**Kick-off: dancing doll robot**

Hobbyists and shop-window dressers want a doll that dances to music and still looks like a doll once dressed. We will build them a doll-sized humanoid robot skeleton, about 400 mm tall, with 20 driven axes. It need not walk or balance, so it may be held up in any way that leaves the limbs free.

**Body.** It wears a soft skin that fixes the joint centres: shoulders 60 mm apart, hips 37 mm, upper arm 50, forearm 54.5, thigh 99, shin 97. Between joints, no limb may be thicker than 30 mm. Skin, wig and clothes weigh about 200 g in all, and 10 g of that hangs at each hand.

**Movement.** The arms swing through at least 180 degrees fore and aft, and cover a quarter turn in half a second. The whole figure bobs up and down by at least 35 mm.

**Setting.** It is used indoors, on a shelf. At rest with its arms down, everything but the mains plug fits within 450 mm width, 360 mm depth and 620 mm height. One person carries it, so 6.5 kg is the limit. Leave screw points for an optional stage plate and display case.

**Power.** 100 V AC through a standard IEC C13 lead, and no more than 100 W. Mains parts must be enclosed and earthed. One switch must stop all movement while the computer stays on.

**Service.** Owners will wear motors out. Any motor must be replaceable without taking the figure apart.

**Making it.** We are a small robot workshop and expect to sell 20 a year. This is a premium product, and movement matters more than cost. There is no money for moulds or dies, and one fitter assembles each robot by hand.

**Design reasoning**

**Twenty motors and a light body**

I start with the loads. A 10 g load 15 mm beyond the wrist sits 119.5 mm from the shoulder and asks 11.7 N mm. With the arm's own links, about 13 g, that becomes 20 N mm, so I rate the shoulders at 0.04 N m. The waist carries everything. I estimate the dressed figure at 350 g, or 3.4 N, and a rating of 0.15 N m holds that with its centre 44 mm off the axis.

The obvious layout puts a small servo in each joint. Nineteen of them at 9 g would weigh more than the bare skeleton, which I put at 150 g, and the joints would have to carry them. So all the motors go into the base and lines carry their motion up. The figure hangs from a post behind its waist, which leaves both legs free except to the rear.

I use twenty standard hobby servos: eleven of 1.5 N m for waist lean and bow, chest, legs and elbows, and nine of 0.65 N m for the rest. They stand in four columns, 97 and 147 mm either side of the middle. A servo is 54 mm long over its tabs and the columns are only 50 mm apart, so a square grid collides. I shift neighbouring columns by half a pitch. Rows then lie 24 mm apart, which leaves 6 mm between the 18 mm wide tabs.

A pulley fixed straight to each servo would be simplest, but changing a motor would then mean unstringing its axis. Instead the pulleys run in plates on the deck, and an acetal Oldham coupling joins each to its servo. The disc floats 1 mm each way, which absorbs the mismatch between two laser-cut sheets, and its tongue simply drops into a slot. Unscrew eight stage posts and the deck lifts off with the figure still strung. A 2 mm pin holds each pulley at its angle meanwhile.

**Lines, and what friction leaves of the torque**

The lines are polyethylene braid, 0.3 mm thick, in 1 mm PTFE-coated steel coil sheaths. Waist lean, waist bow and chest lean get 0.45 mm in 1.4 mm. Most axes have two opposed lines sharing one sheath. Each sheath ends in a turned stainless ferrule with a polished bell, because a sharp mouth would cut the braid.

Small pulleys carry the line at 13.1 mm radius and large ones at 16.6. The 40 mm lift would turn a small pulley by 175 degrees, about all a hobby servo has. On a large one it takes 138. The axes that swing the arms fore and aft, and the knees, also get large pulleys.

Every bend costs pull. I take the share that arrives as 0.84 × e^(−0.08 × total bend in radians). By estimate that is 0.56 at the lift, about a third in the trunk and only 0.17 at the elbows. For waist lean, 1.5 N m × 9.5/13.1 × 0.33 gives 0.36 N m at stall, against the 0.15 needed. The other estimates, needed against stall, are:
- lift 10 N against 22
- waist turn 0.06 N m against 0.13, waist bow 0.15 against 0.40, chest 0.10 against 0.24
- head 0.02 to 0.03 against 0.06 to 0.09
- shoulders 0.04 against 0.10, elbows 0.055 against 0.15
- hips and knees 0.06 to 0.08 against 0.18 to 0.28

Nothing needs more than about half of stall.

Elbows and knees have one line and a return spring. An opposed line would spare the motor the spring's pull, but the spring also takes up any stretch in the line. The elbow spring gives 1.63 N at 6.7 mm, or 10.9 N mm, on the straight arm. Forearm and load ask about 10.1. Fully bent it takes 31 of the 55 N mm.

**Eighteen sheaths through a waist that moves**

All lines but those of lift and waist turn must cross the waist. Passing outside it, they would change length with every turn. I run them through the middle of hollow brass journals in 8 × 12 × 3.5 ball bearings. In the lowest, fifteen thin and three thick sheaths fill half of the 6.4 mm bore.

The post is an aluminium channel, 16 × 14 with 3 mm walls, open to the front. A closed tube would be stiffer, but the bundle has to leave below the carriage and hang in a loop that follows the lift. The carriage runs on two 4 mm rods in ball bushings. The bow axis lies 54.5 mm ahead of the rods, so 3.6 N of figure and carriage makes 0.2 N m there with the figure upright, and the 0.15 N m rated at the waist can add to it. Two springs pull up with 6 to 11 N and the servo's line pulls down, so a slack line lets the figure rise, not drop.

The lift has one of the smaller servos for the sake of the carriage arm. If it stalls against a held figure, its 22 N put an estimated 19 MPa into the arm. A 1.5 N m servo would pull with 50 N and make that 44, and PA12 bears about 48, or 42 across its layers. The smaller servo is slower under load, so I plan 45 mm a second, or 0.8 s for a bob of 35 mm.

**Making twenty of them**

The links are awkward shapes with sheath ways, line grooves and knot pockets, so I print them in PA12. Printed holes are not good enough for pins and bearings. They are printed 0.5 mm under size and reamed, and the smallest are drilled from solid. Face, hands, feet and caps are printed in flesh-coloured resin. The base is laser-cut acrylic, with an aluminium servo plate because it takes 80 M3 threads. Ferrules, journals and pegs are turned.

Inlet, switch and both supplies sit in an earthed aluminium tray with a lid, and only 5 V leaves it. A 40 A supply feeds the servos through a board with a fuse for each and one current sensor, and a 3 A supply feeds the computer. The rocker switch cuts the servo supply alone.

Assembly runs upward: tray, computer and rear wall, servo bank, the other walls, then the finished deck, post and carriage. Waist and body follow. Each sheath is bonded into its joint ferrule as its link goes in, and fed back down the post. Then the lines are drawn through, knotted and tightened on toothed spools, 0.8 mm a tooth. Stringing is slow handwork, which twenty a year can bear. A worn line is renewed the same way.

**Against the memo**

- *Figure and axes:* met. Crown to pointed toes is a little over 400 mm, with 20 driven axes.
- *Skin:* met. Joint centres are as given, and the thickest limb is the thigh, 23.6 mm over its skin tabs.
- *Hand load:* met at the shoulder. At the elbow it is to be tested: the return has only 8 per cent in hand and relies on the spring's initial tension.
- *Arm swing:* met, 200 degrees, but near the back of its swing the right arm must be spread a few degrees to pass the post head. The speed is to be tested. I plan 250 degrees a second, or 0.36 s for a quarter turn.
- *Bob:* met with the legs drawn up, 40 mm. Missed with straight legs, whose toes reach the tubes on the deck before the bottom. On a post 40 mm longer the toes would stop at 145 − 35 + 40 = 150 mm, above the tubes' 136 and their guides' 138. How the right leg then passes the post, when the waist bows or the knee bends, has to be worked out with it.
- *Shelf:* met. The base is 400 × 320, and the crown stands at 554 mm, or 559 with the lift at its top. A post 40 mm longer would make that 594 and 599, which leaves 21 mm under the 620 for the wig.
- *Mass:* I estimate 5 to 5.7 kg. To be weighed.
- *100 W:* met at working loads by estimate, with 58 W for the servos and 15 W for the computer. If the servo supply passes on 85 per cent and the computer's 75, that is 88 W at the plug. All servos starting together would take 31.5 A, or 158 W, so the computer staggers the starts and keeps the sum under 13 A, which is 97 W at the plug. Both efficiencies are assumed, so that has to be metered, and the 13 A lowered if it reads over 100 W. With every axis at its rated load that allows one start at a time, at 12.9 A, and may slow the fastest group moves. Missed for a moment if many servos stall together: the current sensor on the servo board makes the computer break off the move at 13 A, but until it acts they take more. How long that lasts has to be tried. With all twenty stalled it is 157.5 / 0.85 + 20 = 205 W at the plug, so the servo board must also get a limiter that holds the current at 13 A by itself.
- *Mains:* met.
- *Stop switch:* to be tested. It cuts the power of every servo and leaves the computer on, but there are no brakes, so the lift's springs may still raise the figure and a raised limb may sink. Any axis that moves in the test must get a friction brake on its pulley; the drag has to be worked out for each, as it costs torque and watts.
- *Motor change:* met.
- *Stage plate and case:* screw points are there. A stage plate needs cut-outs for the post and for the lift pulley's bridge, which stands 5.5 mm above the stage posts' shoulders, and the feet must be kept above it.
- *No moulds, one fitter:* met. Cost is not worked out.

Two weak spots remain. Nothing in the figure senses position, so line stretch goes unseen; how far it lets a loaded hand stray must be measured before release. Legs swung back can meet the post, and only the controller prevents it. A bow swings them back too: in the dance pose, the straight right leg touches the post by 9 degrees of bow, and its shin does so by 50 degrees of knee bend. The controller must bring the thigh forward before either. The memo wants the limbs free, so this is still a miss, as is the right arm's detour. Either the figure moves forward on a longer carriage arm, whose length and stress have to be worked out, or the client agrees to the limit, which I have yet to ask.

The model that follows has neither the longer post, nor the longer carriage arm, nor the current limiter, nor any brakes. The post, the limiter, the arm unless the client agrees to the limit, and any brake that the stop test calls for, must be built and tried before the robot is released, and the current sensor must be tried against a stall.

design.py (build123d, millimetres) builds the pieces and their assembly, and ends with product, the parts list, where each made piece names the folder of its shop programs. Its other words: bodies: what moves as one, the first standing still; joins: how the copies of a body hold; joints: a tree, each at 0 in the pose drawn; stops: copies that meet at the end of a range; couples: gears, screws, belts and cables; springs: their two ends; cables: drawn only; order: each copy with the way it comes from, and how far; show: about six seconds of the product at work; yearly: how many are made in a year; spec: the ratings, loads, sizes and flows of such a product; drives: what moves each axis; tools: tool points with their payload. Part 1 of 5:

FILE: design.py
"""Wire-driven dancing figure: a doll's skeleton of 20 axes on a post, worked by 20 servos in the base."""

import functools
import math
from collections import namedtuple

from build123d import *


# ---------------------------------------------------------------- fits
# Holes that are reamed or drilled in printed pieces: (as drawn, finished). The printer leaves STOCK in them, and the finest solid.
FITS = {
    "line": (0.68, 0.7), "thick line": (0.88, 0.9), "pilot": (1.18, 1.2), "bond 1.5": (1.58, 1.6), "bond 2.8": (2.83, 2.85), "bond 3.6": (3.63, 3.65),
    "press 2": (1.95, 1.97), "run 2": (2.03, 2.05), "press 3": (2.95, 2.97), "run 3": (3.02, 3.03), "run 3.5": (3.5, 3.51),
    "press 4": (3.95, 3.97), "press 6": (5.95, 5.97), "press 8": (7.92, 7.94), "slip 8": (8.01, 8.03),
    "press 10": (9.95, 9.97), "run 10": (10.01, 10.03), "bond 12": (12.02, 12.03),
}
STOCK, LEAD_IN = 0.5, 0.3  # on the diameter; at a hole's mouth
KNURL_RISE, KNURL_L = 0.02, 1.5  # on the end of a pivot pin that goes in last
SMALL_PILOT, SMALL_CLEAR, SMALL_HEAD = FITS["pilot"][0], 1.9, 3.4  # 1.6 tapping screws of the figure
LARGE_PILOT, M3_CLEAR, M3_HEAD = 2.2, 3.4, 6.2  # 2.9 tapping screws and M3 screws of the base
ACRYLIC_HOLE = 3.6  # laser-cut, with room for the sheet to grow
SKIN_HOLE = 1.6  # fixing points of the soft skin

# Lines are polyethylene braid. They run in sheaths of close-wound stainless coil, PTFE-coated, which bear their pull
# and reach unbroken from a steel ferrule at the pulley to one at the joint. The trunk has the thick ones.
# Diameters: line, sheath, its pale sleeve on the deck, the ferrule's two bores, a sheath's way, a knot's hole and pocket.
Gauge = namedtuple("Gauge", "line sheath tube eye seat way knot_hole knot_pocket")
THIN = Gauge(0.3, 1.0, 1.2, 0.7, 1.05, FITS["pilot"][0], FITS["line"][0], 1.5)
THICK = Gauge(0.45, 1.4, 1.6, 1.0, 1.45, FITS["bond 1.5"][0], FITS["thick line"][0], 2)
THICK_AXES = ("waist lean", "waist bow", "chest lean")
LINE_FRICTION, JOURNAL_EFFICIENCY = 0.08, 0.84  # of a line in its sheath; of a pulley, which is overhung on a dry journal
# A ferrule's mouth is a polished bell of five line diameters' radius or more, off which the lines run at a tangent. Its nose is bonded in,
# with the tail against a shoulder; where the lines turn a right angle, the nose is a wide flange and the tail is bonded in from the front.
Ferrule = namedtuple("Ferrule", "gauge bell nose nose_l tail length")
FERRULES = {
    "Ferrule": Ferrule(THIN, 2, 2.8, 2.4, 3.4, 4), "Trunk ferrule": Ferrule(THICK, 2.5, 3.6, 2.6, 4.2, 4.5),
    "Pulley ferrule": Ferrule(THIN, 4.5, 3.6, 3, 4.2, 5.6), "Trunk pulley ferrule": Ferrule(THICK, 4.5, 3.6, 3, 4.2, 5.6),
    "Neck ferrule": Ferrule(THIN, 2, 4.9, 1.2, 2.8, 4.4), "Lean ferrule": Ferrule(THICK, 2.5, 6.2, 1.2, 2.8, 4.8),
}
FERRULE_SEAT_L, FERRULE_LAND, SOCKET_WALL, SOCKET_PLAY = 2, 0.1, 0.9, 0.1  # the sheath's seat; the flat round a bell; round a ferrule
GROOVE_DEPTH, GROOVE_MOUTH, GROOVE_FLOOR, LINE_DEPTH = 0.8, 1.0, 0.6, 0.5
KNOT_WEB, KNOT_LEAD, KNOT_DEPTH = 0.9, 15, 2
BEARING_BORE, BEARING_D, BEARING_W, BEARING_RACE = 8, 12, 3.5, 9.8  # MR128ZZ
JOURNAL_D, JOURNAL_BORE, FLANGE_D, FLANGE_T = 7.99, 6.4, 9.2, 0.7
JOURNAL_L, LEAN_JOURNAL_L, TURN_JOURNAL_L = 11.3, 13.7, 7.8
JOURNAL_GROOVE_AT, JOURNAL_GROOVE_W, JOURNAL_GROOVE_D = 1.9, 2.15, 7.5  # its middle from the small end
LIP_BORE, LIP_T, LOCK_SCREW_L = 10.8, 0.8, 3  # a bearing's lip; the M2 set screw that bears in a journal's groove
LOCK_TOP = JOURNAL_GROOVE_D / 2 + LOCK_SCREW_L

# ---------------------------------------------------------------- lower base
FOOT_D, FOOT_H, FOOT_X, FOOT_Y = 22, 9, 142, 135
BOTTOM_W, BOTTOM_L, BOTTOM_T = 400, 320, 5
BOTTOM_Z = FOOT_H + BOTTOM_T
WALL_T, WALL_TOP, TAB_W, TAB_PLAY = 3, 116.7, 30, 0.1
END_TABS, SIDE_TABS = (-110, 0, 110), (-100, 0, 100)
VENT_YS, VENT_ZS, VENT_W = range(-60, 61, 12), ((24, 52), (88, 108)), 4
FLOOR_VENTS, FLOOR_VENT = [(x, y) for x in range(-20, 121, 14) for y in (-85, -15)], (50, 6)
COLUMN_L, SPACER_L, M3_AF, STUD_L, SPACER_THREAD_L = 65, 35, 5.5, 8, 8
TERMINAL_H, TERMINAL_STEP, INLET_DEPTH = 14, 12, 26
SERVO_PLATE_W, SERVO_PLATE_L, SERVO_PLATE_T = 352, 302, 3
SERVO_Z = BOTTOM_Z + COLUMN_L + SERVO_PLATE_T
SERVO_L, SERVO_W, SERVO_OFFSET, SERVO_BELOW, SERVO_ABOVE = 40, 20, 10, 26.5, 10  # standard servo
SERVO_TAB_L, SERVO_TAB_T = 54, 2.5
SERVO_HOLES = [(SERVO_OFFSET + dx, dy) for dx in (-24, 24) for dy in (-5, 5)]
HORN_D, HORN_HUB_D, HORN_Z, HORN_T, HORN_HOLE_R = 20, 9, 14, 2.5, 7  # round aluminium horn, 25 teeth, M3 on a 14 circle
HORN_HOLES = [(0, -HORN_HOLE_R), (0, HORN_HOLE_R), (-HORN_HOLE_R, 0), (HORN_HOLE_R, 0)]
LEAD_SLOT_X, LEAD_SLOT, LEAD_SLOT_YS = 44, (110, 10), (-57, 65)
SUPPLY_SLOT, SUPPLY_SLOT_YS, EDGING_T, EDGING_LIP = (30, 12), (124, -26), 0.8, 1
AIR_SLOT, AIR_SLOT_XS = (44, 16), (82, 143)
AIR_WINDOWS = [((0, 50), (52, 96)), ((0, -88), (62, 90)), *[((x, y), (90, 16)) for x in (-108, 108) for y in (-133, 135)]]
TRAY_X, TRAY_Y, TRAY_H, TRAY_T, TRAY_BEND_R, TRAY_PLAY = (-162, -56), (-140, 152), 36, 1, 1, 0.3  # holds all that carries mains
TRAY_BACK_H, TRAY_NUTS, TRAY_NUT_HOLE = 49, [(x, 56.5) for x in (-152, -109, -66)], 4.2  # its back is screwed to the rear wall; self-clinching M3 nuts
TRAY_FLOOR = BOTTOM_Z + TRAY_T
LID_SCREWS, LID_VENTS, TRAY_VENT_D = [(-66, -128), (-66, 0), (-153, 118)], [(x, y) for x in range(-149, -76, 12) for y in range(-112, 33, 12)], 4
TRAY_VENT_YS, TRAY_VENT_Z, OUTLET_AT, OUTLET_D, OUTLET_BORE = range(-112, 13, 8), 24, (40, 32), 14, 11
EARTH_AT, LOCK_WASHER_T, LUG_T, LUG_L, LUG_BARREL_L = (-153, 76), 0.6, 0.8, 7, 7
SERVO_SUPPLY_PLACE, SERVO_SUPPLY_SIZE, SERVO_SUPPLY_HOLES = Pos(-130, -38), (55, 194, 26), ((0, -60), (0, 60))
LOGIC_SUPPLY_PLACE, LOGIC_SUPPLY_SIZE, LOGIC_SUPPLY_HOLES = Pos(-90, 90) * Rot(0, 0, 90), (51, 62.5, 28), ((0, -19.5), (0, 19.5))
COMPUTER_AT, COMPUTER_W, COMPUTER_L, PCB_T = (100, 107), 56, 85, 1.6  # Raspberry Pi, holes 58 x 49
COMPUTER_HOLES = [(dx, dy) for dx in (-24.5, 24.5) for dy in (-39, 19)]
BOARD_AT, BOARD_W, BOARD_L, BOARD_CORNER_R, BOARD_SPACER_L = (0, 50), 72, 120, 3, 10
BOARD_HOLES = [(dx, dy) for dx in (-31, 31) for dy in (-55, 55)]
HEADER_X, HEADER_Y, HEADER_PITCH, PIN_PITCH = 29, -42, 8, 2.54  # the servo headers' middle pins
TERMINAL_AT, TERMINAL_PITCH, BUS_HEADER_AT = (0, 50.5), 9.52, (0, -55)
INLET_AT, INLET_CUT, INLET_FLANGE = (-130, 35), (47, 27.5), (50, 30.4)  # IEC 60320 C14 with fuse and switch
STOP_AT, STOP_CUT, STOP_FLANGE, WINDOW_PLAY = (-80, 35), (19.2, 12.9), (21, 15), 0.6
PORT_CUT, PORT_Z = (55, 19), BOTTOM_Z + 20

# ---------------------------------------------------------------- deck
DECK_W, DECK_L, DECK_T, DECK_Z = 360, 310, 5, 122
STAGE_POSTS = [(x, y) for y in (145, -145) for x in (-167, -50, 50, 167)]
STAGE_POST_L, STAGE_STUD_L = 25, 6
RAIL_Z, RAIL_T, RAIL_EAR_X, RAIL_EAR_Z = (102, 142), 3, 62, 147
RAIL_SCREW_XS, RAIL_SCREW_Z = (-130, 0, 130), 108
INNER_X, OUTER_X, FIRST_ROW, ROW_PITCH = 97, 147, 112, 24
PLATE_T, PLATE_SCREWS, PLATE_PILOT_D, PLATE_PILOT_L = 4.2, ((26, 4.1), (30, -4.1)), 16, 5.7
LOBE_HOLE_X, LOBE_HOLE_D = -18.3, 1.8
STOP_X, STOP_TOP, STOP_HALF, STOP_STEP = (22.5, 33.5), 18, 6.9, 3.1
TUBE_Z = 135
PULLEY_Z, PULLEY_H, SMALL_PULLEY_R, LARGE_PULLEY_R = 126.8, 13.2, 14, 17.5
PULLEY_GROOVE_DEPTH, KNOB_INSET, KNOB_D, KNOB_H = 1.2, 3.6, 12.5, 5.3
SPOOL_Z, SPOOL_H, SPOOL_BARREL_D, SPOOL_BARREL_H, SPOOL_TEETH, SPOOL_TOOTH_H = 10.2, 2.9, 6, 1.3, 24, 0.7
KNOB_Z, PRINTED_PLAY = SPOOL_Z + SPOOL_H, 0.15
PULLEY_SCREW_Z, KNOB_BOLT_Z, INSERT_D, INSERT_L, PULLEY_KNOT_ANGLE = 8.5, 4.8, 4, 4, -70
# A 2 mm pin through a pulley into its plate holds it at any 15 degrees while the upper base is off.
ZERO_HOLE_D, ZERO_HOLE_R, ZERO_HOLES, ZERO_ANGLES = 2.1, 9.8, 12, (135, 180)
# An Oldham coupling joins each servo to its pulley; its disc floats 1 mm each way.
DISC_Z, DISC_T, DISC_SLOT, DISC_SLOT_H = SERVO_Z + HORN_Z + HORN_T, 6, (21.5, 5.55), 3.3
TONGUE_W, TONGUE_H, TONGUE_CHAMFER = 6, 7, 0.8
COUPLER_D, COUPLER_Z, COUPLER_L, COUPLER_H, COUPLER_JOURNAL_D = 25, 104.8, 27, 11.2, 9.96
COUPLER_SLOT_W, COUPLER_FLARE_H, COUPLER_FLARE_ANGLE = 6.04, 2, 30
COUPLER_FLATS, COUPLER_FLAT_H, COUPLER_PILOT_DEPTH, PULLEY_SQUARE_H = 7, 5.2, 11, 5
PULLEY_SQUARE, PULLEY_SQUARE_BROACHED = 6.92, 6.94  # as drawn, and finished: 0.06 tight on the coupler
GUIDE_R, GUIDE_ARC, GUIDE_T, GUIDE_H, GUIDE_BOSS_R, GUIDE_PEG_ANGLE = 24, 60, 5, 16, 29.5, 20
GUIDE_EXITS = (52, 55, 57, 57, 55, 50, 44, 37)  # x at which the tubes of rows 2 to 9 leave their guides
BRIDGE_ANGLE, BRIDGE_FOOT_R, BRIDGE_FOOT_T, BRIDGE_Z = 52, 32, 8, (145.8, 152.5)
BRIDGE_LEG_X, BRIDGE_HALF, BRIDGE_BLEND = (22.5, 28), 5, 1.5
BRIDGE_BEARING_Z, BRIDGE_BEARING_W, BRIDGE_PIN_L = 149, 3, 14  # MR106ZZ

# Each row of pulleys from the rear, right and left of the middle: the axis it works, its radius, where its knob points.
# The large pulleys serve the axes with the longest strokes
Unit = namedtuple("Unit", "axis side row radius knob")
UNITS = [
    Unit("lift", -1, 0, LARGE_PULLEY_R, -85), Unit("waist turn", 1, 0, SMALL_PULLEY_R, 65),
    Unit("right knee", -1, 1, LARGE_PULLEY_R, 180), Unit("waist bow", 1, 1, SMALL_PULLEY_R, 115),
    Unit("right thigh spread", -1, 2, SMALL_PULLEY_R, -85), Unit("left thigh spread", 1, 2, SMALL_PULLEY_R, 125),
    Unit("right thigh swing", -1, 3, SMALL_PULLEY_R, -95), Unit("left thigh swing", 1, 3, SMALL_PULLEY_R, 10),
    Unit("right shoulder spread", -1, 4, SMALL_PULLEY_R, 195), Unit("left shoulder spread", 1, 4, SMALL_PULLEY_R, 65),
    Unit("right shoulder turn", -1, 5, LARGE_PULLEY_R, -90), Unit("left shoulder turn", 1, 5, LARGE_PULLEY_R, 80),
    Unit("head tilt", -1, 6, SMALL_PULLEY_R, 180), Unit("left knee", 1, 6, LARGE_PULLEY_R, 85),
    Unit("right elbow", -1, 7, SMALL_PULLEY_R, 180), Unit("left elbow", 1, 7, SMALL_PULLEY_R, 0),
    Unit("waist lean", -1, 8, SMALL_PULLEY_R, 180), Unit("head nod", 1, 8, SMALL_PULLEY_R, 0),
    Unit("head turn", -1, 9, SMALL_PULLEY_R, 180), Unit("chest lean", 1, 9, SMALL_PULLEY_R, 0),
]

# ---------------------------------------------------------------- post and lift
POST_W, POST_DEPTH, POST_WALL, POST_FRONT, POST_Z = 16, 14, 3, 104, (147, 412)
POST_BACK, POST_PLAY = POST_FRONT + POST_DEPTH, 0.2
RING_Y, RING_R, WELL_R, RING_TOP, RING_HOLE_Z = 108, 30, 20, 136, 129
FAN_FIRST, FAN_PITCH = 3.5, 6.5  # degrees from the middle
FOOT_HALF, FOOT_BACK, SIDE_TUBE_Y = 29, 141, 124
SIDE_TUBE_XS, SIDE_TUBE_END = {-1: FOOT_HALF, 1: 39}, 19  # where the rear row's tubes enter: the flank on one side, a lug on the other
KEEPER_HALF, KEEPER_END, KEEPER_Z, HUMP_T, HUMP_TOP = 7, 96, 132.5, 2.5, 144
FOOT_SCREWS = [(-24.5, 103), (24.5, 103), (-23, 135), (23, 135)]
FLANK_HOLE_AT = (-25.5, 119)
FOOT_SCREW_Z, WASHER_T, POST_SCREW_GRIP = 131.5, 0.5, 3
COVER_HOLE_YS, COVER_HOLE_AT, COVER_PEG_AT = (83, 93), (7, 153), (106, 187)  # for the optional cover of the post
SLEEVE_HALF, SLEEVE_TOP, SLEEVE_SCREW_Y, SLEEVE_SCREW_ZS = 11.5, 190, 111, (166, 182)
HEAD_LEFT, HEAD_RIGHT, HEAD_BACK, HEAD_Z, HEAD_SCREW_ZS = -26.5, 20.5, 122, (367, 414), (360, 400)
ROD_D, ROD_L, ROD_X, ROD_Y, ROD_Z = 4, 75, 12.5, 98.5, 347
LIFT_DOWN, LIFT_UP, SLIDER_Z = 35, 5, (-13, 12)
BUSHING_D, BUSHING_L = 8, 23  # LM4LUU
IDLER_X, IDLER_Y, IDLER_Z, IDLER_R, IDLER_W = -21, 107.5, 406, 6.5, 4
LIFT_LINE_AT, LIFT_KNOT_WEB = (-4.5, 101), 3
LIFT_SPRING_XS, LIFT_SPRING_Y, LIFT_SPRING_Z = (-21.5, -15), 114, 202
CHAIN_LINKS, CHAIN_PITCH, CHAIN_W, CHAIN_WIRE = 7, 5, 4, 0.8
ARM_SCREWS = [(x, z) for x in (-6.5, 6.5) for z in (-5, 5)]

# Extension springs with hooks: wire, outside, coils, free and fitted length, and the initial tension in N that is wound into them.
Spring = namedtuple("Spring", "wire outer coils free fitted tension", defaults=(0,))
LIFT_SPRING = Spring(0.55, 6, 88, 60, 110)  # the two pull up with 6 to 11 N; figure and carriage weigh 3.6 N dressed
CHEST_SPRING = Spring(0.3, 3, 80, 30, None)
ARM_SPRING = Spring(0.3, 3, 55, 22, None)
ELBOW_SPRING = Spring(0.5, 5, 33, 25.5, 28, 1.1)  # fitted with the arm straight, where it gives 11 N mm
KNEE_SPRING = Spring(0.5, 4.5, 50, 33, 36, 1.3)  # fitted with the leg straight, where it gives 16 N mm; long enough to last at full stroke
RING_D, RING_WIRE = 3.5, 0.7
PEG_D, PEG_L, PEG_HEAD_D, PEG_HEAD_T = 1.5, 6, 4, 0.6
PEG_HOOK, PEG_GAP, PEG_BOSS_D = 0.7, 2.2, 3.8  # from the head to the hook, and from the hook to the boss

# ---------------------------------------------------------------- skeleton, upright
TURN_Y, WAIST_Z, WAIST_REACH, FORK_HALF = 70, 401, 26, 16.5
YOKE_ROOM, YOKE_FLOOR, ARM_FLOOR = 6.1, -10.4, -14.7  # half the height inside the yoke; undersides of yoke and carriage arm
LEAN_BEARING_YS = (-6.3, -6.3 - BEARING_W - LIP_T)  # rear faces of the two bearings in the yoke
CHEEK_HOLES, CHEEK_SEAM_Z, SEAM_W = [(0, 3), (0, -3.5)], 6, 0.4
YOKE_FACE, YOKE_NOSE_D = LEAN_BEARING_YS[1] - BEARING_W, 15
FORK_FACE = WAIST_REACH + YOKE_FACE
FORK_MOUTH = FORK_FACE + 2 * BEARING_W + LIP_T - LEAN_JOURNAL_L  # where the sheaths leave the lean journal
FORK_LOCK_Y = FORK_MOUTH + JOURNAL_GROOVE_AT
FORK_COLLAR_Y, FORK_COLLAR_HALF = (10.3, 14.2), 7  # round the ferrule of the waist's bow
BODY_BACK = 4  # hips and chest lie so far behind the bow axis
CHEST_RISE, HIP_DROP, HIP_X = 22, 29, 18.5
SHOULDER_X, SHOULDER_Y, SHOULDER_Z = 30, 0.5, 48.5
NECK_Y, NECK_Z, TILT_RISE, NOD_RISE = -2, 62.5, 17.5, 11
UPPER_ARM_L, FOREARM_L, THIGH_L, SHIN_L = 50, 54.5, 99, 97
HIP_CAP_R, HIP_CAP_WALL, SHOULDER_CAP_WALL, SHOULDER_CAP_BACK, BALL_D = 15, 1.9, 1.6, 13, 11
BALL_PIN_D, BALL_PIN_FROM, BALL_PIN_L = 3, 1, 10  # from a ball's centre
O_RING_CORD, O_RING_AT, O_RING_SEAT_D, BALL_SEAM = 1, 6.1, 4.5, 0.4  # squeezed by a quarter, it holds a pin with about 20 N mm
AXLE_D, AXLE_L, AXLE_GROOVE_X, AXLE_GROOVE_D, AXLE_GROOVE_W = 3, 22, 9.3, 2.3, 0.7  # DIN 6799 2.3
SHOULDER_PIN_D, SHOULDER_PIN_L, SHOULDER_PIN_HEAD_D, SHOULDER_PIN_HEAD_T = 3.47, 15.6, 5, 0.8
SHOULDER_PIN_END_D, SHOULDER_PIN_SHANK_L, SHOULDER_BOSS_Y, ARM_FACE = 3, 9.4, (1.05, 10.2), 0.9
CHEST_HALF, CHEST_WALL, SHOULDER_FACE = 10, 2.4, 12
CHEST_SCREWS, CHEST_PIN_PROUD = [(-5.5, 48.8), (5.5, 48.8)], 4  # the chest's pin is drawn by its rear end
SHOULDER_BEARING_X = SHOULDER_FACE - LIP_T - BEARING_W
NECK_LOCK_Z, NECK_LOCK_ANGLES = JOURNAL_L - BEARING_W - JOURNAL_GROOVE_AT, (-90, -25, -155)
STOP_ANGLE = -2  # at which elbows and knees meet their lugs
PIVOT_PINS = {"Idler pin": (3, 12), "Turn pin": (3, 6), "Bow pin": (3, 10), "Chest pin": (3, 20), "Thigh pin": (3, 10),
              "Neck pin": (2, 8), "Elbow pin": (3, 10), "Knee pin": (3, 12)}
HEAD_AHEAD = 2.5  # of the nod axis
EYE_X, EYE_Y, EYE_Z, EYE_SPLAY = 9.8, -18.2, 3.5, 18  # the front of each eye
EYE_R, EYE_DEPTH, EYE_BED_D, IRIS_D = 7.5, 4, 13.8, 7.4
WRIST_TWIST, WRIST_BEND, ANKLE_BEND, FOOT_PITCH = 8, 20, 7, 26  # of the balls' pins; the feet are pointed

X, Y, Z = (1, 0, 0), (0, 1, 0), (0, 0, 1)
LEFTWARD, FRONT, DOWN = (-1, 0, 0), (0, -1, 0), (0, 0, -1)
SIDES = {"left": 1, "right": -1}


def polar(radius, angle):
    return radius * math.cos(math.radians(angle)), radius * math.sin(math.radians(angle))


# An axis: the link it sits on, the link it moves, its place and direction on the first (a right limb is the left one
# mirrored), range and angle in the dance pose from upright, speed in degrees a second, working torque in N m.
Hinge = namedtuple("Hinge", "on moves at way range pose speed torque")
HINGES = {
    "waist turn": Hinge("carriage", "yoke", (0, 0, 0), Z, (-45, 45), -29, 120, 0.06),
    "waist lean": Hinge("yoke", "fork", (0, -WAIST_REACH, 0), Y, (-20, 20), -4, 120, 0.15),
    "waist bow": Hinge("fork", "pelvis", (0, 0, 0), X, (-15, 30), -8, 120, 0.15),
    "chest lean": Hinge("pelvis", "chest", (0, BODY_BACK, CHEST_RISE), Y, (-25, 25), 24, 120, 0.10),
    "head turn": Hinge("chest", "neck", (0, NECK_Y, NECK_Z), Z, (-60, 60), -2, 200, 0.02),
    "head tilt": Hinge("neck", "cross", (0, 0, TILT_RISE), Y, (-30, 30), -28, 200, 0.03),
    "head nod": Hinge("cross", "head", (0, 0, NOD_RISE), X, (-25, 25), 8, 200, 0.03),
}
LIMB_POSE = {"left": (-10, 94, 3, 34, 9, 94), "right": (-10, 88, 3, -9, 0, 2)}
for side, (turn, spread, elbow, swing, straddle, knee) in LIMB_POSE.items():
    HINGES |= {
        f"{side} shoulder turn": Hinge("chest", f"{side} shoulder", (SHOULDER_X, SHOULDER_Y, SHOULDER_Z), LEFTWARD, (-40, 160), turn, 250, 0.04),
        f"{side} shoulder spread": Hinge(f"{side} shoulder", f"{side} upper arm", (0, 0, 0), FRONT, (0, 110), spread, 250, 0.04),
        f"{side} elbow": Hinge(f"{side} upper arm", f"{side} forearm", (0, 0, -UPPER_ARM_L), LEFTWARD, (STOP_ANGLE, 120), elbow, 250, 0.055),
        f"{side} thigh swing": Hinge("pelvis", f"{side} hip", (HIP_X, BODY_BACK, -HIP_DROP), LEFTWARD, (-30, 80), swing, 180, 0.08),
        f"{side} thigh spread": Hinge(f"{side} hip", f"{side} thigh", (0, 0, 0), FRONT, (-12, 35), straddle, 180, 0.06),
        f"{side} knee": Hinge(f"{side} thigh", f"{side} shin", (0, 0, -THIGH_L), X, (STOP_ANGLE, 110), knee, 200, 0.075),
    }

# A drum on a link: its axis, the level of its groove along that, its radius, and for each line the angle of its knot
# and the sense in which it is wound.
Drum = namedtuple("Drum", "axis level radius knots")
DRUMS = {
    "waist turn": Drum("z", 8.8, 7, ((-90, 1), (-90, -1))),
    "waist lean": Drum("y", 10.4, 10, ((255, 1), (105, -1))),
    "waist bow": Drum("x", 11.5, 10, ((70, 1), (-80, -1))),
    "chest lean": Drum("y", -7.2, 7, ((10, 1), (170, -1))),
    "head turn": Drum("z", 1.8, 6.8, ((-120, 1), (-60, -1))),
    "head tilt": Drum("y", 0, 5.3, ((30, 1), (150, -1))),
    "head nod": Drum("x", 3.1, 5.3, ((150, 1), (150, -1))),
    "shoulder turn": Drum("x", -16.4, 10.5, ((125, 1), (175, -1))),
    "shoulder spread": Drum("y", -0.7, 8, ((-125, 1), (-55, -1))),
    "elbow": Drum("x", 0.4, 8.3, ((-100, 1),)),
    "elbow return": Drum("x", -2.8, 7.2, ((45, 1),)),
    "thigh swing": Drum("x", -14.4, 8, ((-100, 1), (-40, -1))),
    "thigh spread": Drum("y", -4.3, 7, ((-120, 1), (-20, -1))),
    "knee": Drum("x", 0.9, 9.8, ((-110, -1),)),
    "knee return": Drum("x", -3.1, 9, ((130, -1),)),
}
# The drums whose faces are covered, and the angles at the two ends of their cross holes, which two opposed lines share
KNOT_BORES = {name: [angle for angle, _ in DRUMS[name].knots] for name in ("head turn", "head tilt", "shoulder turn", "shoulder spread", "thigh swing")}
KNOT_BORES |= {name: [DRUMS[name].knots[0][0], end] for name, end in (("elbow", -25), ("elbow return", 140), ("knee", -170), ("knee return", 45))}

# The ferrule in which an axis's sheath ends, on the link before it: its mouth, which lies in the plane of the drum's groove,
# its direction, and the length of the way through which it goes in.
Socket = namedtuple("Socket", "mouth way length")
SOCKETS = {
    "lift": Socket((*LIFT_LINE_AT, WAIST_Z + SLIDER_Z[0] - LIFT_DOWN - 0.5), Z, 6),
    "waist turn": Socket((0, 9.5, 8.8), FRONT, 8.6),
    "waist lean": Socket((-13.5, DRUMS["waist lean"].level - WAIST_REACH + 0.25, 0), FRONT, 6),
    "waist bow": Socket((11.5, 11, 0), FRONT, 4),
    "chest lean": Socket((0, -3, 12.5), Z, 9),
    "head turn": Socket((0, 7.7, NECK_Z + DRUMS["head turn"].level - 0.15), Z, 10),
    "head tilt": Socket((0, 0, 10.8), Z, 4),
    "head nod": Socket((3.1, 6, 5.6), (0, *polar(1, 120)), 4),
    "shoulder turn": Socket((13.6, SHOULDER_Y, 34.6), Z, 5),
    "shoulder spread": Socket((-8.5, -0.7, 0), X, 4),
    "elbow": Socket((0.4, 0.6, -40.3), (0, *polar(1, -105)), 20),
    "thigh swing": Socket((4.1, 1, -18), DOWN, 9),
    "thigh spread": Socket((-8.2, -4.2, 5.1), (0.57, 0.74, -0.35), 8),
    "knee": Socket((0.9, 1, -84), (0, *polar(1, -67)), 26),
}

# Spring pegs: the point on the peg that the hook lies round.
CHEST_PEGS = {"pelvis": (16, 9.5, 13), "chest": (16.5, 9.5 - BODY_BACK, 34)}
ARM_PEGS = {"shoulder": (-3, 7.3, -7), "upper arm": (-3, 7.3, -34)}
ELBOW_PEG, KNEE_PEG = (-2.8, 7.5, -47.5), (-3.1, -3.5, -72)


def sign(name):
    """-1 for the links and axes of a right limb, which are the left ones mirrored."""
    return -1 if name.startswith("right") else 1


def kind(name):
    """The name of a link or an axis without its side."""
    return name.removeprefix("left ").removeprefix("right ")


def gauge(axis):
    return THICK if axis in THICK_AXES else THIN


def ferrules(axis):
    """The names of an axis's ferrules: at its pulley, and at its joint."""
    at_pulley, at_joint = ("Trunk pulley ferrule", "Trunk ferrule") if axis in THICK_AXES else ("Pulley ferrule", "Ferrule")
    return at_pulley, {"waist lean": "Lean ferrule", "head turn": "Neck ferrule"}.get(axis, at_joint)


def bell_arc(size):
    """The angle that a ferrule's bell spans, and how deep it reaches."""
    angle = math.acos(max(1 - (size.nose / 2 - FERRULE_LAND - size.gauge.eye / 2) / size.bell, 0))
    return math.degrees(angle), size.bell * math.sin(angle)


def flip(point, side):
    x, y, z = point
    return Vector(side * x, y, z)


def hinge_way(name):
    """A hinge's direction on its link: in a mirror, turning about x keeps its sense and turning about y loses it."""
    return flip(HINGES[name].way, sign(name)) * sign(name)


LINKS = {"frame": Location(), "carriage": Pos(0, TURN_Y, WAIST_Z)}
for name, hinge in HINGES.items():
    LINKS[hinge.moves] = LINKS[hinge.on] * Pos(flip(hinge.at, sign(name))) * Location((0, 0, 0), hinge_way(name), hinge.pose)


def world(link, point, side=1):
    """A point of a link, in the product's frame."""
    return (LINKS[link] * Pos(flip(point, side))).position


def heading(link, way, side=1):
    """A direction of a link, in the product's frame."""
    return (world(link, way, side) - LINKS[link].position).normalized()


def both(half):
    return -half, half


def unit_at(unit):
    return unit.side * (INNER_X if unit.row % 2 else OUTER_X), FIRST_ROW - ROW_PITCH * unit.row


def unit_place(unit, z):
    """On a pulley's axis, with x toward the middle of the deck."""
    return Pos(*unit_at(unit), z) * Rot(0, 0, 180 if unit.side > 0 else 0)


def guide_place(unit, z):
    """At the centre of a tube guide's arc, with x toward the middle of the arc."""
    return Pos(unit.side * GUIDE_EXITS[unit.row - 2], unit_at(unit)[1] + GUIDE_R, z) * Rot(0, 0, -90 - unit.side * GUIDE_ARC / 2)


def fan_angle(unit):
    """Where a unit's tube enters the ring of the post foot."""
    return -90 + unit.side * (FAN_FIRST + FAN_PITCH * (9 - unit.row))


def spot(place, x, y):
    """x and y of a point of a place."""
    return tuple((place * Pos(x, y)).position)[:2]


GUIDED = [unit for unit in UNITS if unit.row >= 2]
NUTTED, KNOBBED = UNITS[:2], UNITS[2:]  # the spools of the rear row are held by nuts, the others by thumb knobs
BRIDGE_PLACE = Pos(*unit_at(UNITS[0]), DECK_Z) * Rot(0, 0, BRIDGE_ANGLE)
BRIDGE_SCREWS = [spot(BRIDGE_PLACE, x, 0) for x in (-BRIDGE_FOOT_R, BRIDGE_FOOT_R)]
PLATE_SCREW_SPOTS = [spot(unit_place(unit, 0), x, y) for unit in UNITS for x, y in PLATE_SCREWS]
GUIDE_SCREW_SPOTS = [spot(guide_place(unit, 0), GUIDE_BOSS_R, 0) for unit in GUIDED]
GUIDE_PEG_SPOTS = [spot(guide_place(unit, 0), *polar(GUIDE_R, angle)) for unit in GUIDED for angle in (-GUIDE_PEG_ANGLE, GUIDE_PEG_ANGLE)]
SERVO_SCREW_SPOTS = [spot(unit_place(unit, 0), x, y) for unit in UNITS for x, y in SERVO_HOLES]
LEAD_SLOTS = [Pos(x, y) * Rot(0, 0, 90) for x in both(LEAD_SLOT_X) for y in LEAD_SLOT_YS]
SUPPLY_SLOTS = [Pos(0, y) for y in SUPPLY_SLOT_YS]
RAIL_THREADS = [(x, RAIL_SCREW_Z) for x in RAIL_SCREW_XS] + [(x, RAIL_EAR_Z) for x in both(RAIL_EAR_X)]
SUPPLY_SCREW_SPOTS = [spot(place, *hole) for place, holes in ((SERVO_SUPPLY_PLACE, SERVO_SUPPLY_HOLES), (LOGIC_SUPPLY_PLACE, LOGIC_SUPPLY_HOLES)) for hole in holes]
TRAY_SCREW_SPOTS = SUPPLY_SCREW_SPOTS + LID_SCREWS
COMPUTER_SPOTS = [spot(Pos(*COMPUTER_AT), *hole) for hole in COMPUTER_HOLES]
BOARD_SPOTS = [spot(Pos(*BOARD_AT), *hole) for hole in BOARD_HOLES]

# ---------------------------------------------------------------- features
# A feature along x is sketched in y and z, one along y in x and z, one along z in x and y.
ADD, CUT, KEEP = Mode.ADD, Mode.SUBTRACT, Mode.INTERSECT
WAYS = {"x": X, "y": Y, "z": Z}


def mirrored(span):
    """A span and its mirror image."""
    return span, (-span[1], -span[0])


def plane(axis, level):
    return {"x": Plane.YZ.offset(level), "y": Plane.XZ.offset(-level), "z": Plane.XY.offset(level)}[axis]


def point_on(axis, at, level):
    return plane(axis, level).from_local_coords((*at, 0))


def plate(axis, outline, span, mode=ADD, edge=0):
    """An outline of corners (u, v) or (u, v, radius), extruded over a span of the axis, with the edges of both faces rounded."""
    with BuildSketch(plane(axis, min(span))) as sketch:
        Polygon(*[corner[:2] for corner in outline], align=None)
        for u, v, *radius in outline:
            if radius and radius[0]:
                fillet(sketch.vertices().sort_by_distance((u, v, 0))[0], radius[0])
    with BuildPart(mode=Mode.PRIVATE) as slab:
        extrude(sketch.sketch, abs(span[1] - span[0]), dir=WAYS[axis])
        if edge:
            fillet(slab.edges().filter_by(Axis((0, 0, 0), WAYS[axis]), reverse=True), edge)
    add(slab.part, mode=mode)


def block(x, y, z, radius=0, along="z", mode=ADD, edge=0):
    """A block over three spans, with the edges along one axis rounded."""
    spans = {"x": x, "y": y, "z": z}
    u, v = (span for axis, span in spans.items() if axis != along)
    plate(along, [(u[0], v[0], radius), (u[1], v[0], radius), (u[1], v[1], radius), (u[0], v[1], radius)], spans[along], mode, edge)


def lathe(axis, at, outline, mode=ADD):
    """An outline of corners (radius, level) or (radius, level, fillet), revolved about a line along the axis."""
    centre, out = point_on(axis, at, 0), plane(axis, 0).x_dir
    with BuildSketch(Plane(centre, x_dir=out, z_dir=out.cross(Vector(WAYS[axis])))) as sketch:
        Polygon(*[corner[:2] for corner in outline], align=None)
        for radius, level, *round_off in outline:
            if round_off and round_off[0]:
                fillet(sketch.vertices().sort_by_distance((radius, level, 0))[0], round_off[0])
    revolve(sketch.sketch, Axis(centre, WAYS[axis]), mode=mode)


def boss(axis, at, diameter, span, edge=0, mode=ADD):
    """A cylinder, with the edge at the span's second end rounded."""
    lathe(axis, at, [(0, span[0]), (diameter / 2, span[0]), (diameter / 2, span[1], edge), (0, span[1])], mode)


def hole(axis, at, diameter, span):
    boss(axis, at, diameter, span, mode=CUT)


def seat(axis, at, fit, span):
    """A hole for a pin, a journal or a bearing, with a lead-in at the span's first end."""
    radius, inward = FITS[fit][0] / 2, math.copysign(LEAD_IN, span[1] - span[0])
    lathe(axis, at, [(0, span[0]), (radius + LEAD_IN, span[0]), (radius, span[0] + inward), (radius, span[1]), (0, span[1])], CUT)


def bar(start, end, diameter, mode=ADD):
    """A cylinder from one point to another."""
    start, end = Vector(start), Vector(end)
    with BuildSketch(Plane(start, z_dir=end - start)) as sketch:
        Circle(diameter / 2)
    extrude(sketch.sketch, (end - start).length, mode=mode)


def knot_pocket(axis, level, floor, angle, span, size, lead=0):
    """A line goes down through its groove's floor; its knot lies in a pocket behind that, which is open at the drum's free face."""
    pocket = polar(floor - KNOT_WEB - size.knot_pocket / 2, angle + lead)
    hole(axis, pocket, size.knot_pocket, span)
    bar(point_on(axis, pocket, level), point_on(axis, polar(floor + GROOVE_DEPTH, angle), level), size.knot_hole, CUT)


def knot_bore(name, centre=(0, 0, 0)):
    """Where a drum's faces are covered, a line goes through a cross hole, and its knot lies in the pocket at the far end, open at the rim."""
    (axis, level, radius, _), size = DRUMS[name], gauge(name)
    ends = [Vector(centre) + point_on(axis, polar(radius - GROOVE_DEPTH, angle), level) for angle in KNOT_BORES[name]]
    bar(*ends, size.knot_hole, CUT)
    for near, far in (ends, ends[::-1]):
        out = (near - far).normalized()
        bar(near - out * KNOT_DEPTH, near + out * (KNOT_DEPTH + GROOVE_DEPTH), size.knot_pocket, CUT)


def drum(name, span, half=False, slant=False, pockets=None):
    """A disc with the groove for an axis's lines, or only the half of it that lies between its knots. A slanted knot's hole lets the drill pass a limb."""
    axis, level, radius, knots = DRUMS[name]
    floor = radius - GROOVE_DEPTH
    with BuildPart(mode=Mode.PRIVATE) as disc:
        lathe(axis, (0, 0), [(0, span[0]), (radius, span[0]), (radius, level - GROOVE_MOUTH / 2), (floor, level - GROOVE_FLOOR / 2),
                             (floor, level + GROOVE_FLOOR / 2), (radius, level + GROOVE_MOUTH / 2), (radius, span[1]), (0, span[1])])
        if half:
            middle = sum(angle for angle, _ in knots) / 2
            plate(axis, [polar(2 * radius, middle + turn) for turn in (90, 180, 270)], span, CUT)
    add(disc.part)
    if name not in KNOT_BORES:
        for angle, sense in dict(knots).items():
            knot_pocket(axis, level, floor, angle, pockets or span, gauge(name), slant * sense * KNOT_LEAD)


def ferrule_seat(size, mouth, way, length):
    """A ferrule goes in from behind, along a way of this length, until its tail bears on the shoulder; a flanged one goes in from the front."""
    mouth, way = Vector(mouth), Vector(way).normalized()
    shoulder, back = mouth - way * size.nose_l, mouth - way * length
    if size.nose < size.tail:
        bar(mouth, shoulder, FITS[f"bond {size.nose}"][0], CUT)
        bar(shoulder, back, size.tail + 2 * SOCKET_PLAY, CUT)
        bar(mouth, mouth + way, size.nose + 2 * SOCKET_WALL, CUT)
    else:
        bar(shoulder, back, FITS[f"bond {size.tail}"][0], CUT)


def socket(name, side=1):
    """The boss with the ferrule in which an axis's sheath ends."""
    size, mouth, way = FERRULES[ferrules(name)[1]], flip(SOCKETS[name].mouth, side), flip(SOCKETS[name].way, side).normalized()
    end = mouth if size.nose < size.tail else mouth - way * size.length
    bar(mouth - way * size.nose_l, end, min(size.nose, size.tail) + 2 * SOCKET_WALL)
    ferrule_seat(size, mouth, way, SOCKETS[name].length)


def lock_screw_hole(centre, outward):
    """For the set screw that bears in a journal's groove."""
    centre, outward = Vector(centre), Vector(outward).normalized()
    bar(centre, centre + outward * LOCK_TOP, FITS["bond 1.5"][0], CUT)
    bar(centre + outward * LOCK_TOP, centre + outward * (LOCK_TOP + 4), 2.2, CUT)


def peg_seat(axis, point, out, gap=PEG_GAP):
    """The boss and the hole for a spring's peg, whose head points along the axis (1) or against it (-1). The boss ends a gap short of the hook."""
    level, at = point["xyz".index(axis)], [value for name, value in zip("xyz", point) if name != axis]
    floor = level - out * (PEG_L - PEG_HOOK)
    boss(axis, at, PEG_BOSS_D, (level - out * gap, floor - out * 0.8))
    hole(axis, at, FITS["bond 1.5"][0], (level, floor))


def right_hand(left):
    """The mirror image of a piece of a left limb."""
    with BuildPart() as part:
        add(mirror(left, Plane.YZ, mode=Mode.PRIVATE))
    return part.part


# ---------------------------------------------------------------- lower base
def make_bottom_plate():
    with BuildPart() as part:
        with BuildSketch():
            RectangleRounded(BOTTOM_W, BOTTOM_L, 8)
            with Locations(*[(x, side * (DECK_L - WALL_T) / 2) for side in (-1, 1) for x in END_TABS]):
                Rectangle(TAB_W + 2 * TAB_PLAY, ACRYLIC_HOLE, mode=CUT)
            with Locations(*[(side * (DECK_W - WALL_T) / 2, y) for y in SIDE_TABS for side in (-1, 1)]):
                Rectangle(ACRYLIC_HOLE, TAB_W + 2 * TAB_PLAY, mode=CUT)
            with Locations(*STAGE_POSTS, *TRAY_SCREW_SPOTS, *COMPUTER_SPOTS):
                Circle(ACRYLIC_HOLE / 2, mode=CUT)
            with Locations(*FLOOR_VENTS):
                SlotOverall(*FLOOR_VENT, rotation=90, mode=CUT)
        extrude(amount=BOTTOM_T)
    return part.part


def wall_outline(width, tabs):
    """A wall in the flat, y being the height above the floor, with the tabs that stand in the bottom plate."""
    with BuildSketch() as sketch:
        with Locations((0, BOTTOM_Z)):
            Rectangle(width, WALL_TOP - BOTTOM_Z, align=(Align.CENTER, Align.MIN))
        with Locations(*[(x, BOTTOM_Z) for x in tabs]):
            Rectangle(TAB_W, BOTTOM_T, align=(Align.CENTER, Align.MAX))
    return sketch.sketch


def make_front_wall():
    with BuildPart() as part:
        extrude(wall_outline(DECK_W, END_TABS), WALL_T)
    return part.part


def make_side_wall():
    with BuildPart() as part:
        with BuildSketch():
            add(wall_outline(DECK_L - 2 * WALL_T, SIDE_TABS))
            for low, high in VENT_ZS:
                with Locations(*[(y, (low + high) / 2) for y in VENT_YS]):
                    SlotOverall(high - low, VENT_W, rotation=90, mode=CUT)
        extrude(amount=WALL_T)
    return part.part


def make_rear_wall():
    """It backs the mains tray all round the flanges of inlet and stop switch, and so takes the pull of the plug."""
    with BuildPart() as part:
        with BuildSketch():
            add(wall_outline(DECK_W, END_TABS))
            for at, (width, height) in ((INLET_AT, INLET_FLANGE), (STOP_AT, STOP_FLANGE)):
                with Locations(at):
                    RectangleRounded(width + 2 * WINDOW_PLAY, height + 2 * WINDOW_PLAY, 1.5, mode=CUT)
            with Locations(*TRAY_NUTS):
                Circle(ACRYLIC_HOLE / 2, mode=CUT)
            with Locations((COMPUTER_AT[0], PORT_Z)):
                Rectangle(*PORT_CUT, mode=CUT)
            with Locations(*[(x, RAIL_SCREW_Z) for x in RAIL_SCREW_XS]):
                Circle(M3_CLEAR / 2, mode=CUT)
        extrude(amount=WALL_T)
    return part.part


def make_mains_tray():
    """An earthed box round inlet, stop switch and both supplies; only 5 V leaves it, through the grommet in its side."""
    bend, right, back = TRAY_BEND_R + TRAY_T, (TRAY_X[1] - TRAY_T, TRAY_X[1]), (TRAY_Y[1] - TRAY_T, TRAY_Y[1])
    with BuildPart() as part:
        for axis, (low, high), (start, end), top in (("y", TRAY_X, TRAY_Y, TRAY_H), ("x", TRAY_Y, TRAY_X, TRAY_BACK_H)):
            plate(axis, [(low, TRAY_H), (low, 0, bend), (high, 0, bend), (high, top), (high - TRAY_T, top), (high - TRAY_T, TRAY_T, TRAY_BEND_R),
                         (low + TRAY_T, TRAY_T, TRAY_BEND_R), (low + TRAY_T, TRAY_H)], (start + bend, end - bend))
        for (x, z), (width, height) in ((INLET_AT, INLET_CUT), (STOP_AT, STOP_CUT)):
            block((x - width / 2, x + width / 2), back, (z - BOTTOM_Z - height / 2, z - BOTTOM_Z + height / 2), mode=CUT)
        for x, z in TRAY_NUTS:
            hole("y", (x, z - BOTTOM_Z), TRAY_NUT_HOLE, back)
        hole("x", (OUTLET_AT[0], OUTLET_AT[1] - BOTTOM_Z), OUTLET_D, right)
        for y in TRAY_VENT_YS:
            hole("x", (y, TRAY_VENT_Z - BOTTOM_Z), TRAY_VENT_D, right)
        for at in TRAY_SCREW_SPOTS:
            hole("z", at, M3_CLEAR, (0, TRAY_T))
        hole("z", EARTH_AT, 3, (0, TRAY_T))  # for a self-clinching M3 stud
    return part.part


def make_tray_lid():
    """Vented over the servo supply's body, and closed over all terminals."""
    front, back = TRAY_Y[0], TRAY_Y[1] - TRAY_T - TRAY_PLAY
    with BuildPart() as part:
        with BuildSketch():
            with Locations((sum(TRAY_X) / 2, (front + back) / 2)):
                RectangleRounded(TRAY_X[1] - TRAY_X[0], back - front, 1)
            with Locations(*LID_SCREWS):
                Circle(M3_CLEAR / 2, mode=CUT)
            with Locations(*LID_VENTS):
                Circle(TRAY_VENT_D / 2, mode=CUT)
        extrude(amount=TRAY_T)
    return part.part

def make_rear_rail():
    """The black rail behind the deck; its ears take the screws of the optional case."""
    with BuildPart() as part:
        with BuildSketch():
            with Locations((0, sum(RAIL_Z) / 2)):
                RectangleRounded(DECK_W, RAIL_Z[1] - RAIL_Z[0], 2)
            with Locations(*[(x, RAIL_EAR_Z - 2) for x in both(RAIL_EAR_X)]):
                RectangleRounded(14, 14, 3)
            with Locations(*RAIL_THREADS):
                Circle(3 / 2, mode=CUT)  # M3
        extrude(amount=RAIL_T)
    return part.part


def make_servo_plate():
    with BuildPart() as part:
        with BuildSketch():
            RectangleRounded(SERVO_PLATE_W, SERVO_PLATE_L, 3)
            with Locations(*[spot(unit_place(unit, 0), SERVO_OFFSET, 0) for unit in UNITS]):
                RectangleRounded(SERVO_L + 0.8, SERVO_W + 0.8, 1, mode=CUT)
            for places, size in ((LEAD_SLOTS, LEAD_SLOT), (SUPPLY_SLOTS, SUPPLY_SLOT)):
                with Locations(*places):
                    SlotOverall(*size, mode=CUT)
            with Locations(*[(unit.side * AIR_SLOT_XS[unit.row % 2], unit_at(unit)[1]) for unit in UNITS]):  # warm air rises between the servos
                SlotOverall(*AIR_SLOT, mode=CUT)
            for at, size in AIR_WINDOWS:
                with Locations(at):
                    RectangleRounded(*size, 6, mode=CUT)
            with Locations(*STAGE_POSTS, *BOARD_SPOTS):
                Circle(M3_CLEAR / 2, mode=CUT)
            with Locations(*SERVO_SCREW_SPOTS):
                Circle(3 / 2, mode=CUT)  # M3
        extrude(amount=SERVO_PLATE_T)
    return part.part


def make_servo_board():
    with BuildPart() as part:
        with BuildSketch():
            RectangleRounded(BOARD_W, BOARD_L, BOARD_CORNER_R)
            with Locations(*BOARD_HOLES):
                Circle(2.7 / 2, mode=CUT)  # M2.5
        extrude(amount=PCB_T)
    return part.part


# ---------------------------------------------------------------- deck
def make_deck():
    with BuildPart() as part:
        with BuildSketch():
            RectangleRounded(DECK_W, DECK_L, 3)
            with Locations(*[unit_at(unit) for unit in UNITS]):
                Circle(PLATE_PILOT_D / 2 + 0.2, mode=CUT)
            with Locations(*STAGE_POSTS, *PLATE_SCREW_SPOTS, *GUIDE_SCREW_SPOTS, *GUIDE_PEG_SPOTS, *FOOT_SCREWS, *BRIDGE_SCREWS):
                Circle(ACRYLIC_HOLE / 2, mode=CUT)
        extrude(amount=DECK_T)
    return part.part


def make_pulley_plate():
    """Carries a pulley's journal, and the block in which its sheath ends."""
    with BuildPart() as part:
        plate("z", [(-21, -5, 2), (-9, -13, 4), (9, -13, 4), (20, -STOP_HALF), (STOP_X[0], -STOP_HALF), (STOP_X[0], STOP_HALF), (20, STOP_HALF), (9, 13, 4), (-9, 13, 4), (-21, 5, 2)], (0, PLATE_T))
        plate("z", [(STOP_X[0], STOP_HALF, 2.5), (STOP_X[0], -STOP_STEP, 1), (25, -STOP_STEP), (25, -STOP_HALF, 1), (STOP_X[1], -STOP_HALF, 1), (STOP_X[1], STOP_STEP, 1),
                    (29.5, STOP_STEP), (29.5, STOP_HALF, 2.5)], (0, STOP_TOP))
        block((20, 26), both(STOP_HALF), (0, PLATE_T))
        boss("z", (0, 0), PLATE_PILOT_D, (0, -PLATE_PILOT_L), edge=0.5)
        seat("z", (0, 0), "run 10", (-PLATE_PILOT_L, PLATE_T))
        for at in PLATE_SCREWS:
            hole("z", at, LARGE_PILOT, (0, STOP_TOP))
        hole("z", (LOBE_HOLE_X, 0), LOBE_HOLE_D, (0, PLATE_T))
        for count in range(ZERO_HOLES):
            hole("z", polar(ZERO_HOLE_R, 360 * count / ZERO_HOLES), ZERO_HOLE_D, (0, PLATE_T))
        ferrule_seat(FERRULES["Pulley ferrule"], (STOP_X[0], 0, TUBE_Z - DECK_Z), LEFTWARD, STOP_X[1] - STOP_X[0])
    return part.part


def ferrule(name):
    """Ends a sheath, with z along the lines from its mouth: the sheath is bonded into the seat, and the lines slide over the bell."""
    size = FERRULES[name]
    eye, seat_r, nose, tail = size.gauge.eye / 2, size.gauge.seat / 2, size.nose / 2, size.tail / 2
    floor, throat, lip = FERRULE_SEAT_L - size.length, (eye, -bell_arc(size)[1]), (nose - FERRULE_LAND, 0)
    with BuildPart() as part:
        with BuildSketch(Plane.XZ) as section:
            with BuildLine():
                TangentArc(throat, lip, tangent=(0, 1))
                Polyline(lip, (nose, 0), (nose, -size.nose_l), (tail, -size.nose_l), (tail, -size.length), (seat_r, -size.length),
                         (seat_r, floor), (eye, floor + 0.6 * (seat_r - eye)), throat)
            make_face()
        revolve(section.sketch, Axis.Z)
    return part.part


def make_ferrule():
    return ferrule("Ferrule")


def make_trunk_ferrule():
    return ferrule("Trunk ferrule")


def make_pulley_ferrule():
    return ferrule("Pulley ferrule")


def make_trunk_pulley_ferrule():
    return ferrule("Trunk pulley ferrule")


def make_neck_ferrule():
    return ferrule("Neck ferrule")


def make_lean_ferrule():
    return ferrule("Lean ferrule")


def make_coupler_disc():
    """Its slot lies over two screw heads on a servo's horn; its tongue, across that, in the coupler."""
    half, top = TONGUE_W / 2, DISC_T + TONGUE_H
    with BuildPart() as part:
        boss("z", (0, 0), COUPLER_D, (0, top))
        for side in (-1, 1):
            plate("x", [(side * y, z) for y, z in ((COUPLER_D, DISC_T), (half, DISC_T), (half, top - TONGUE_CHAMFER), (half - TONGUE_CHAMFER, top), (COUPLER_D, top))],
                  both(COUPLER_D), CUT)
        with BuildSketch():
            SlotOverall(*DISC_SLOT, rotation=90)
        extrude(amount=DISC_SLOT_H, mode=CUT)
    return part.part


def make_coupler():
    """Its flared slot drops over the disc's tongue; the square on its journal is pressed into the pulley."""
    shoulder, top, half = COUPLER_L - COUPLER_FLAT_H, COUPLER_L, COUPLER_SLOT_W / 2
    mouth = half + COUPLER_FLARE_H * math.tan(math.radians(COUPLER_FLARE_ANGLE))
    with BuildPart() as part:
        lathe("z", (0, 0), [(0, 0), (COUPLER_D / 2, 0), (COUPLER_D / 2, COUPLER_H), (COUPLER_JOURNAL_D / 2, COUPLER_H),
                            (COUPLER_JOURNAL_D / 2, top - 0.5), (COUPLER_JOURNAL_D / 2 - 0.5, top), (0, top)])
        for flat in mirrored((COUPLER_FLATS / 2, COUPLER_D)):
            block(both(COUPLER_D), flat, (shoulder, top), mode=CUT)
            block(flat, both(COUPLER_D), (shoulder, top), mode=CUT)
        plate("x", [(-mouth, 0), (-half, COUPLER_FLARE_H), (-half, TONGUE_H), (half, TONGUE_H), (half, COUPLER_FLARE_H), (mouth, 0)], both(COUPLER_D), CUT)
        hole("z", (0, 0), LARGE_PILOT, (top, top - COUPLER_PILOT_DEPTH))
    return part.part


def spool_teeth(x, play=0):
    """The outline of a tension spool's rim."""
    corners = [polar(KNOB_D / 2 + play - SPOOL_TOOTH_H * (corner % 2), 180 * corner / SPOOL_TEETH) for corner in range(2 * SPOOL_TEETH)]
    return [(x + u, v) for u, v in corners]


def pulley(radius, stub=False):
    """A grooved disc on a lobed skirt. One line is knotted in it; the other is wound on the spool in the toothed notch on +x."""
    groove, floor, knob_x = TUBE_Z - PULLEY_Z, radius - PULLEY_GROOVE_DEPTH, radius - KNOB_INSET
    skirt = max(radius, 16)
    with BuildPart() as part:
        lathe("z", (0, 0), [(0, 0), (7, 0), (7, 0.8), (skirt, 0.8, 0.8), (skirt, 4.2, 1), (radius - 2, 4.2), (radius - 2, 5.2), (radius, 5.8, 0.5),
                            (radius, groove - 1), (floor, groove - 0.4), (floor, groove + 0.4), (radius, groove + 1), (radius, PULLEY_H, 1.2),
                            (radius - 3, PULLEY_H), (radius - 4, PULLEY_H - 0.8), (5.5, PULLEY_H - 0.8), (4.7, PULLEY_H), (0, PULLEY_H)])
        boss("z", (knob_x + 1, 0), 13, (1.2, 6.2), edge=1)
        if radius == LARGE_PULLEY_R:  # ribs across the dished top
            for x, y in ((radius - 2, 0.9), (0.9, radius - 2)):
                block(both(x), both(y), (PULLEY_H - 1, PULLEY_H))
        plate("z", spool_teeth(knob_x, PRINTED_PLAY), (SPOOL_Z, PULLEY_H), CUT)
        hole("z", (knob_x, 0), M3_CLEAR - 0.2, (0, SPOOL_Z))
        plate("z", [(knob_x + x, y) for x, y in (polar(3.35, 30 + 60 * corner) for corner in range(6))], (0, KNOB_BOLT_Z), CUT)  # for the bolt's hexagon head
        block((floor + 0.1, radius), both(0.8), (groove, SPOOL_Z), mode=CUT)  # a line rises to the spool
        knot_pocket("z", groove, floor, PULLEY_KNOT_ANGLE, (groove - 1.5, PULLEY_H), THICK)
        for angle in ZERO_ANGLES:
            hole("z", polar(ZERO_HOLE_R, angle), ZERO_HOLE_D, (0, PULLEY_H))
        block(both(PULLEY_SQUARE / 2), both(PULLEY_SQUARE / 2), (0, PULLEY_SQUARE_H), mode=CUT)
        chamfer(part.faces().sort_by(Axis.Z)[0].inner_wires()[0].edges(), LEAD_IN)
        hole("z", (0, 0), M3_CLEAR - 0.2, (0, PULLEY_H))
        if stub:  # for the bridge's pin, which goes in over the screw
            top = BRIDGE_Z[0] - PULLEY_Z - 0.6
            boss("z", (0, 0), 9.4, (PULLEY_H, top), edge=0.3)
            seat("z", (0, 0), "press 6", (top, PULLEY_SCREW_Z))
        else:
            hole("z", (0, 0), M3_HEAD - 0.4, (PULLEY_SCREW_Z, PULLEY_H))
    return part.part


def make_small_pulley():
    return pulley(SMALL_PULLEY_R)


def make_large_pulley():
    return pulley(LARGE_PULLEY_R)


def make_lift_pulley():
    return pulley(LARGE_PULLEY_R, stub=True)


def make_tension_spool():
    """Takes up a line, which is knotted in its rim, by 0.8 mm a tooth: it is lifted, turned, and dropped back into the pulley's teeth."""
    with BuildPart() as part:
        boss("z", (0, 0), SPOOL_BARREL_D, (0, SPOOL_BARREL_H))
        plate("z", spool_teeth(0), (SPOOL_BARREL_H, SPOOL_H))
        hole("z", (0, 0), M3_CLEAR - 0.2, (0, SPOOL_H))
        hole("z", (SPOOL_BARREL_D / 2 + 1.1, 0), THICK.knot_hole, (SPOOL_BARREL_H, SPOOL_H))
    return part.part


def make_tension_knob():
    """A thumb nut that keeps the spool down in its teeth."""
    with BuildPart() as part:
        lathe("z", (0, 0), [(0, 0), (3.2, 0), (3.2, 0.6), (KNOB_D / 2, 1.4), (KNOB_D / 2, KNOB_H - 0.8, 0.8),
                            (4.2, KNOB_H - 0.8), (3.8, KNOB_H), (0, KNOB_H)])
        with BuildSketch() as flutes:
            with PolarLocations(KNOB_D / 2 + 1, 8):
                Circle(1.6)
        extrude(flutes.sketch, KNOB_H, mode=CUT)
        hole("z", (0, 0), INSERT_D, (0, INSERT_L + 0.3))
    return part.part


def make_tube_guide():
    """A curved wall with a tube's groove in its top, about the centre of its arc."""
    inner, outer, floor = GUIDE_R - GUIDE_T / 2, GUIDE_R + GUIDE_T / 2, TUBE_Z - DECK_Z - THICK.tube / 2
    with BuildPart() as part:
        with BuildSketch(Plane.XZ.rotated((0, 0, -GUIDE_ARC / 2))):
            Polygon((inner, 0), (outer, 0), (outer, GUIDE_H - 1.5), (outer - 0.6, GUIDE_H - 1), (GUIDE_R + 0.9, GUIDE_H - 1), (GUIDE_R + 0.9, floor),
                    (GUIDE_R - 0.9, floor), (GUIDE_R - 0.9, GUIDE_H), (inner + 0.6, GUIDE_H), (inner, GUIDE_H - 0.6), align=None)
        revolve(axis=Axis.Z, revolution_arc=GUIDE_ARC)
        boss("z", (GUIDE_BOSS_R, 0), 9, (0, 10), edge=1)
        hole("z", (GUIDE_BOSS_R, 0), LARGE_PILOT, (0, 8.8))
        for angle in both(GUIDE_PEG_ANGLE):
            boss("z", polar(GUIDE_R, angle), 3.1, (0, -3), edge=0.5)
    return part.part


def make_lift_bridge():
    """Steadies the top of the lift's pulley."""
    under, top, seat_z = (z - DECK_Z for z in (*BRIDGE_Z, BRIDGE_BEARING_Z))
    (inner, outer), reach = BRIDGE_LEG_X, BRIDGE_FOOT_R + 5
    with BuildPart() as part:
        plate("y", [(-outer, 0), (-inner, 0), (-inner, under, 5), (inner, under, 5), (inner, 0), (outer, 0), (outer, top, 10), (-outer, top, 10)], both(BRIDGE_HALF), edge=BRIDGE_BLEND)
        plate("z", [(-17, -4), (0, -8.5, 12), (17, -4), (17, 4), (0, 8.5, 12), (-17, 4)], (under, top), edge=BRIDGE_BLEND)
        for side in SIDES.values():
            plate("z", [(side * x, *rest) for x, *rest in ((inner + 2, -BRIDGE_HALF), (reach, -BRIDGE_HALF, 4), (reach, BRIDGE_HALF, 4), (inner + 2, BRIDGE_HALF))], (0, BRIDGE_FOOT_T))
        seat("z", (0, 0), "press 10", (top, seat_z))
        hole("z", (0, 0), 8.6, (seat_z, 0))
        for x in both(BRIDGE_FOOT_R):
            hole("z", (x, 0), M3_CLEAR, (0, BRIDGE_FOOT_T))
    return part.part
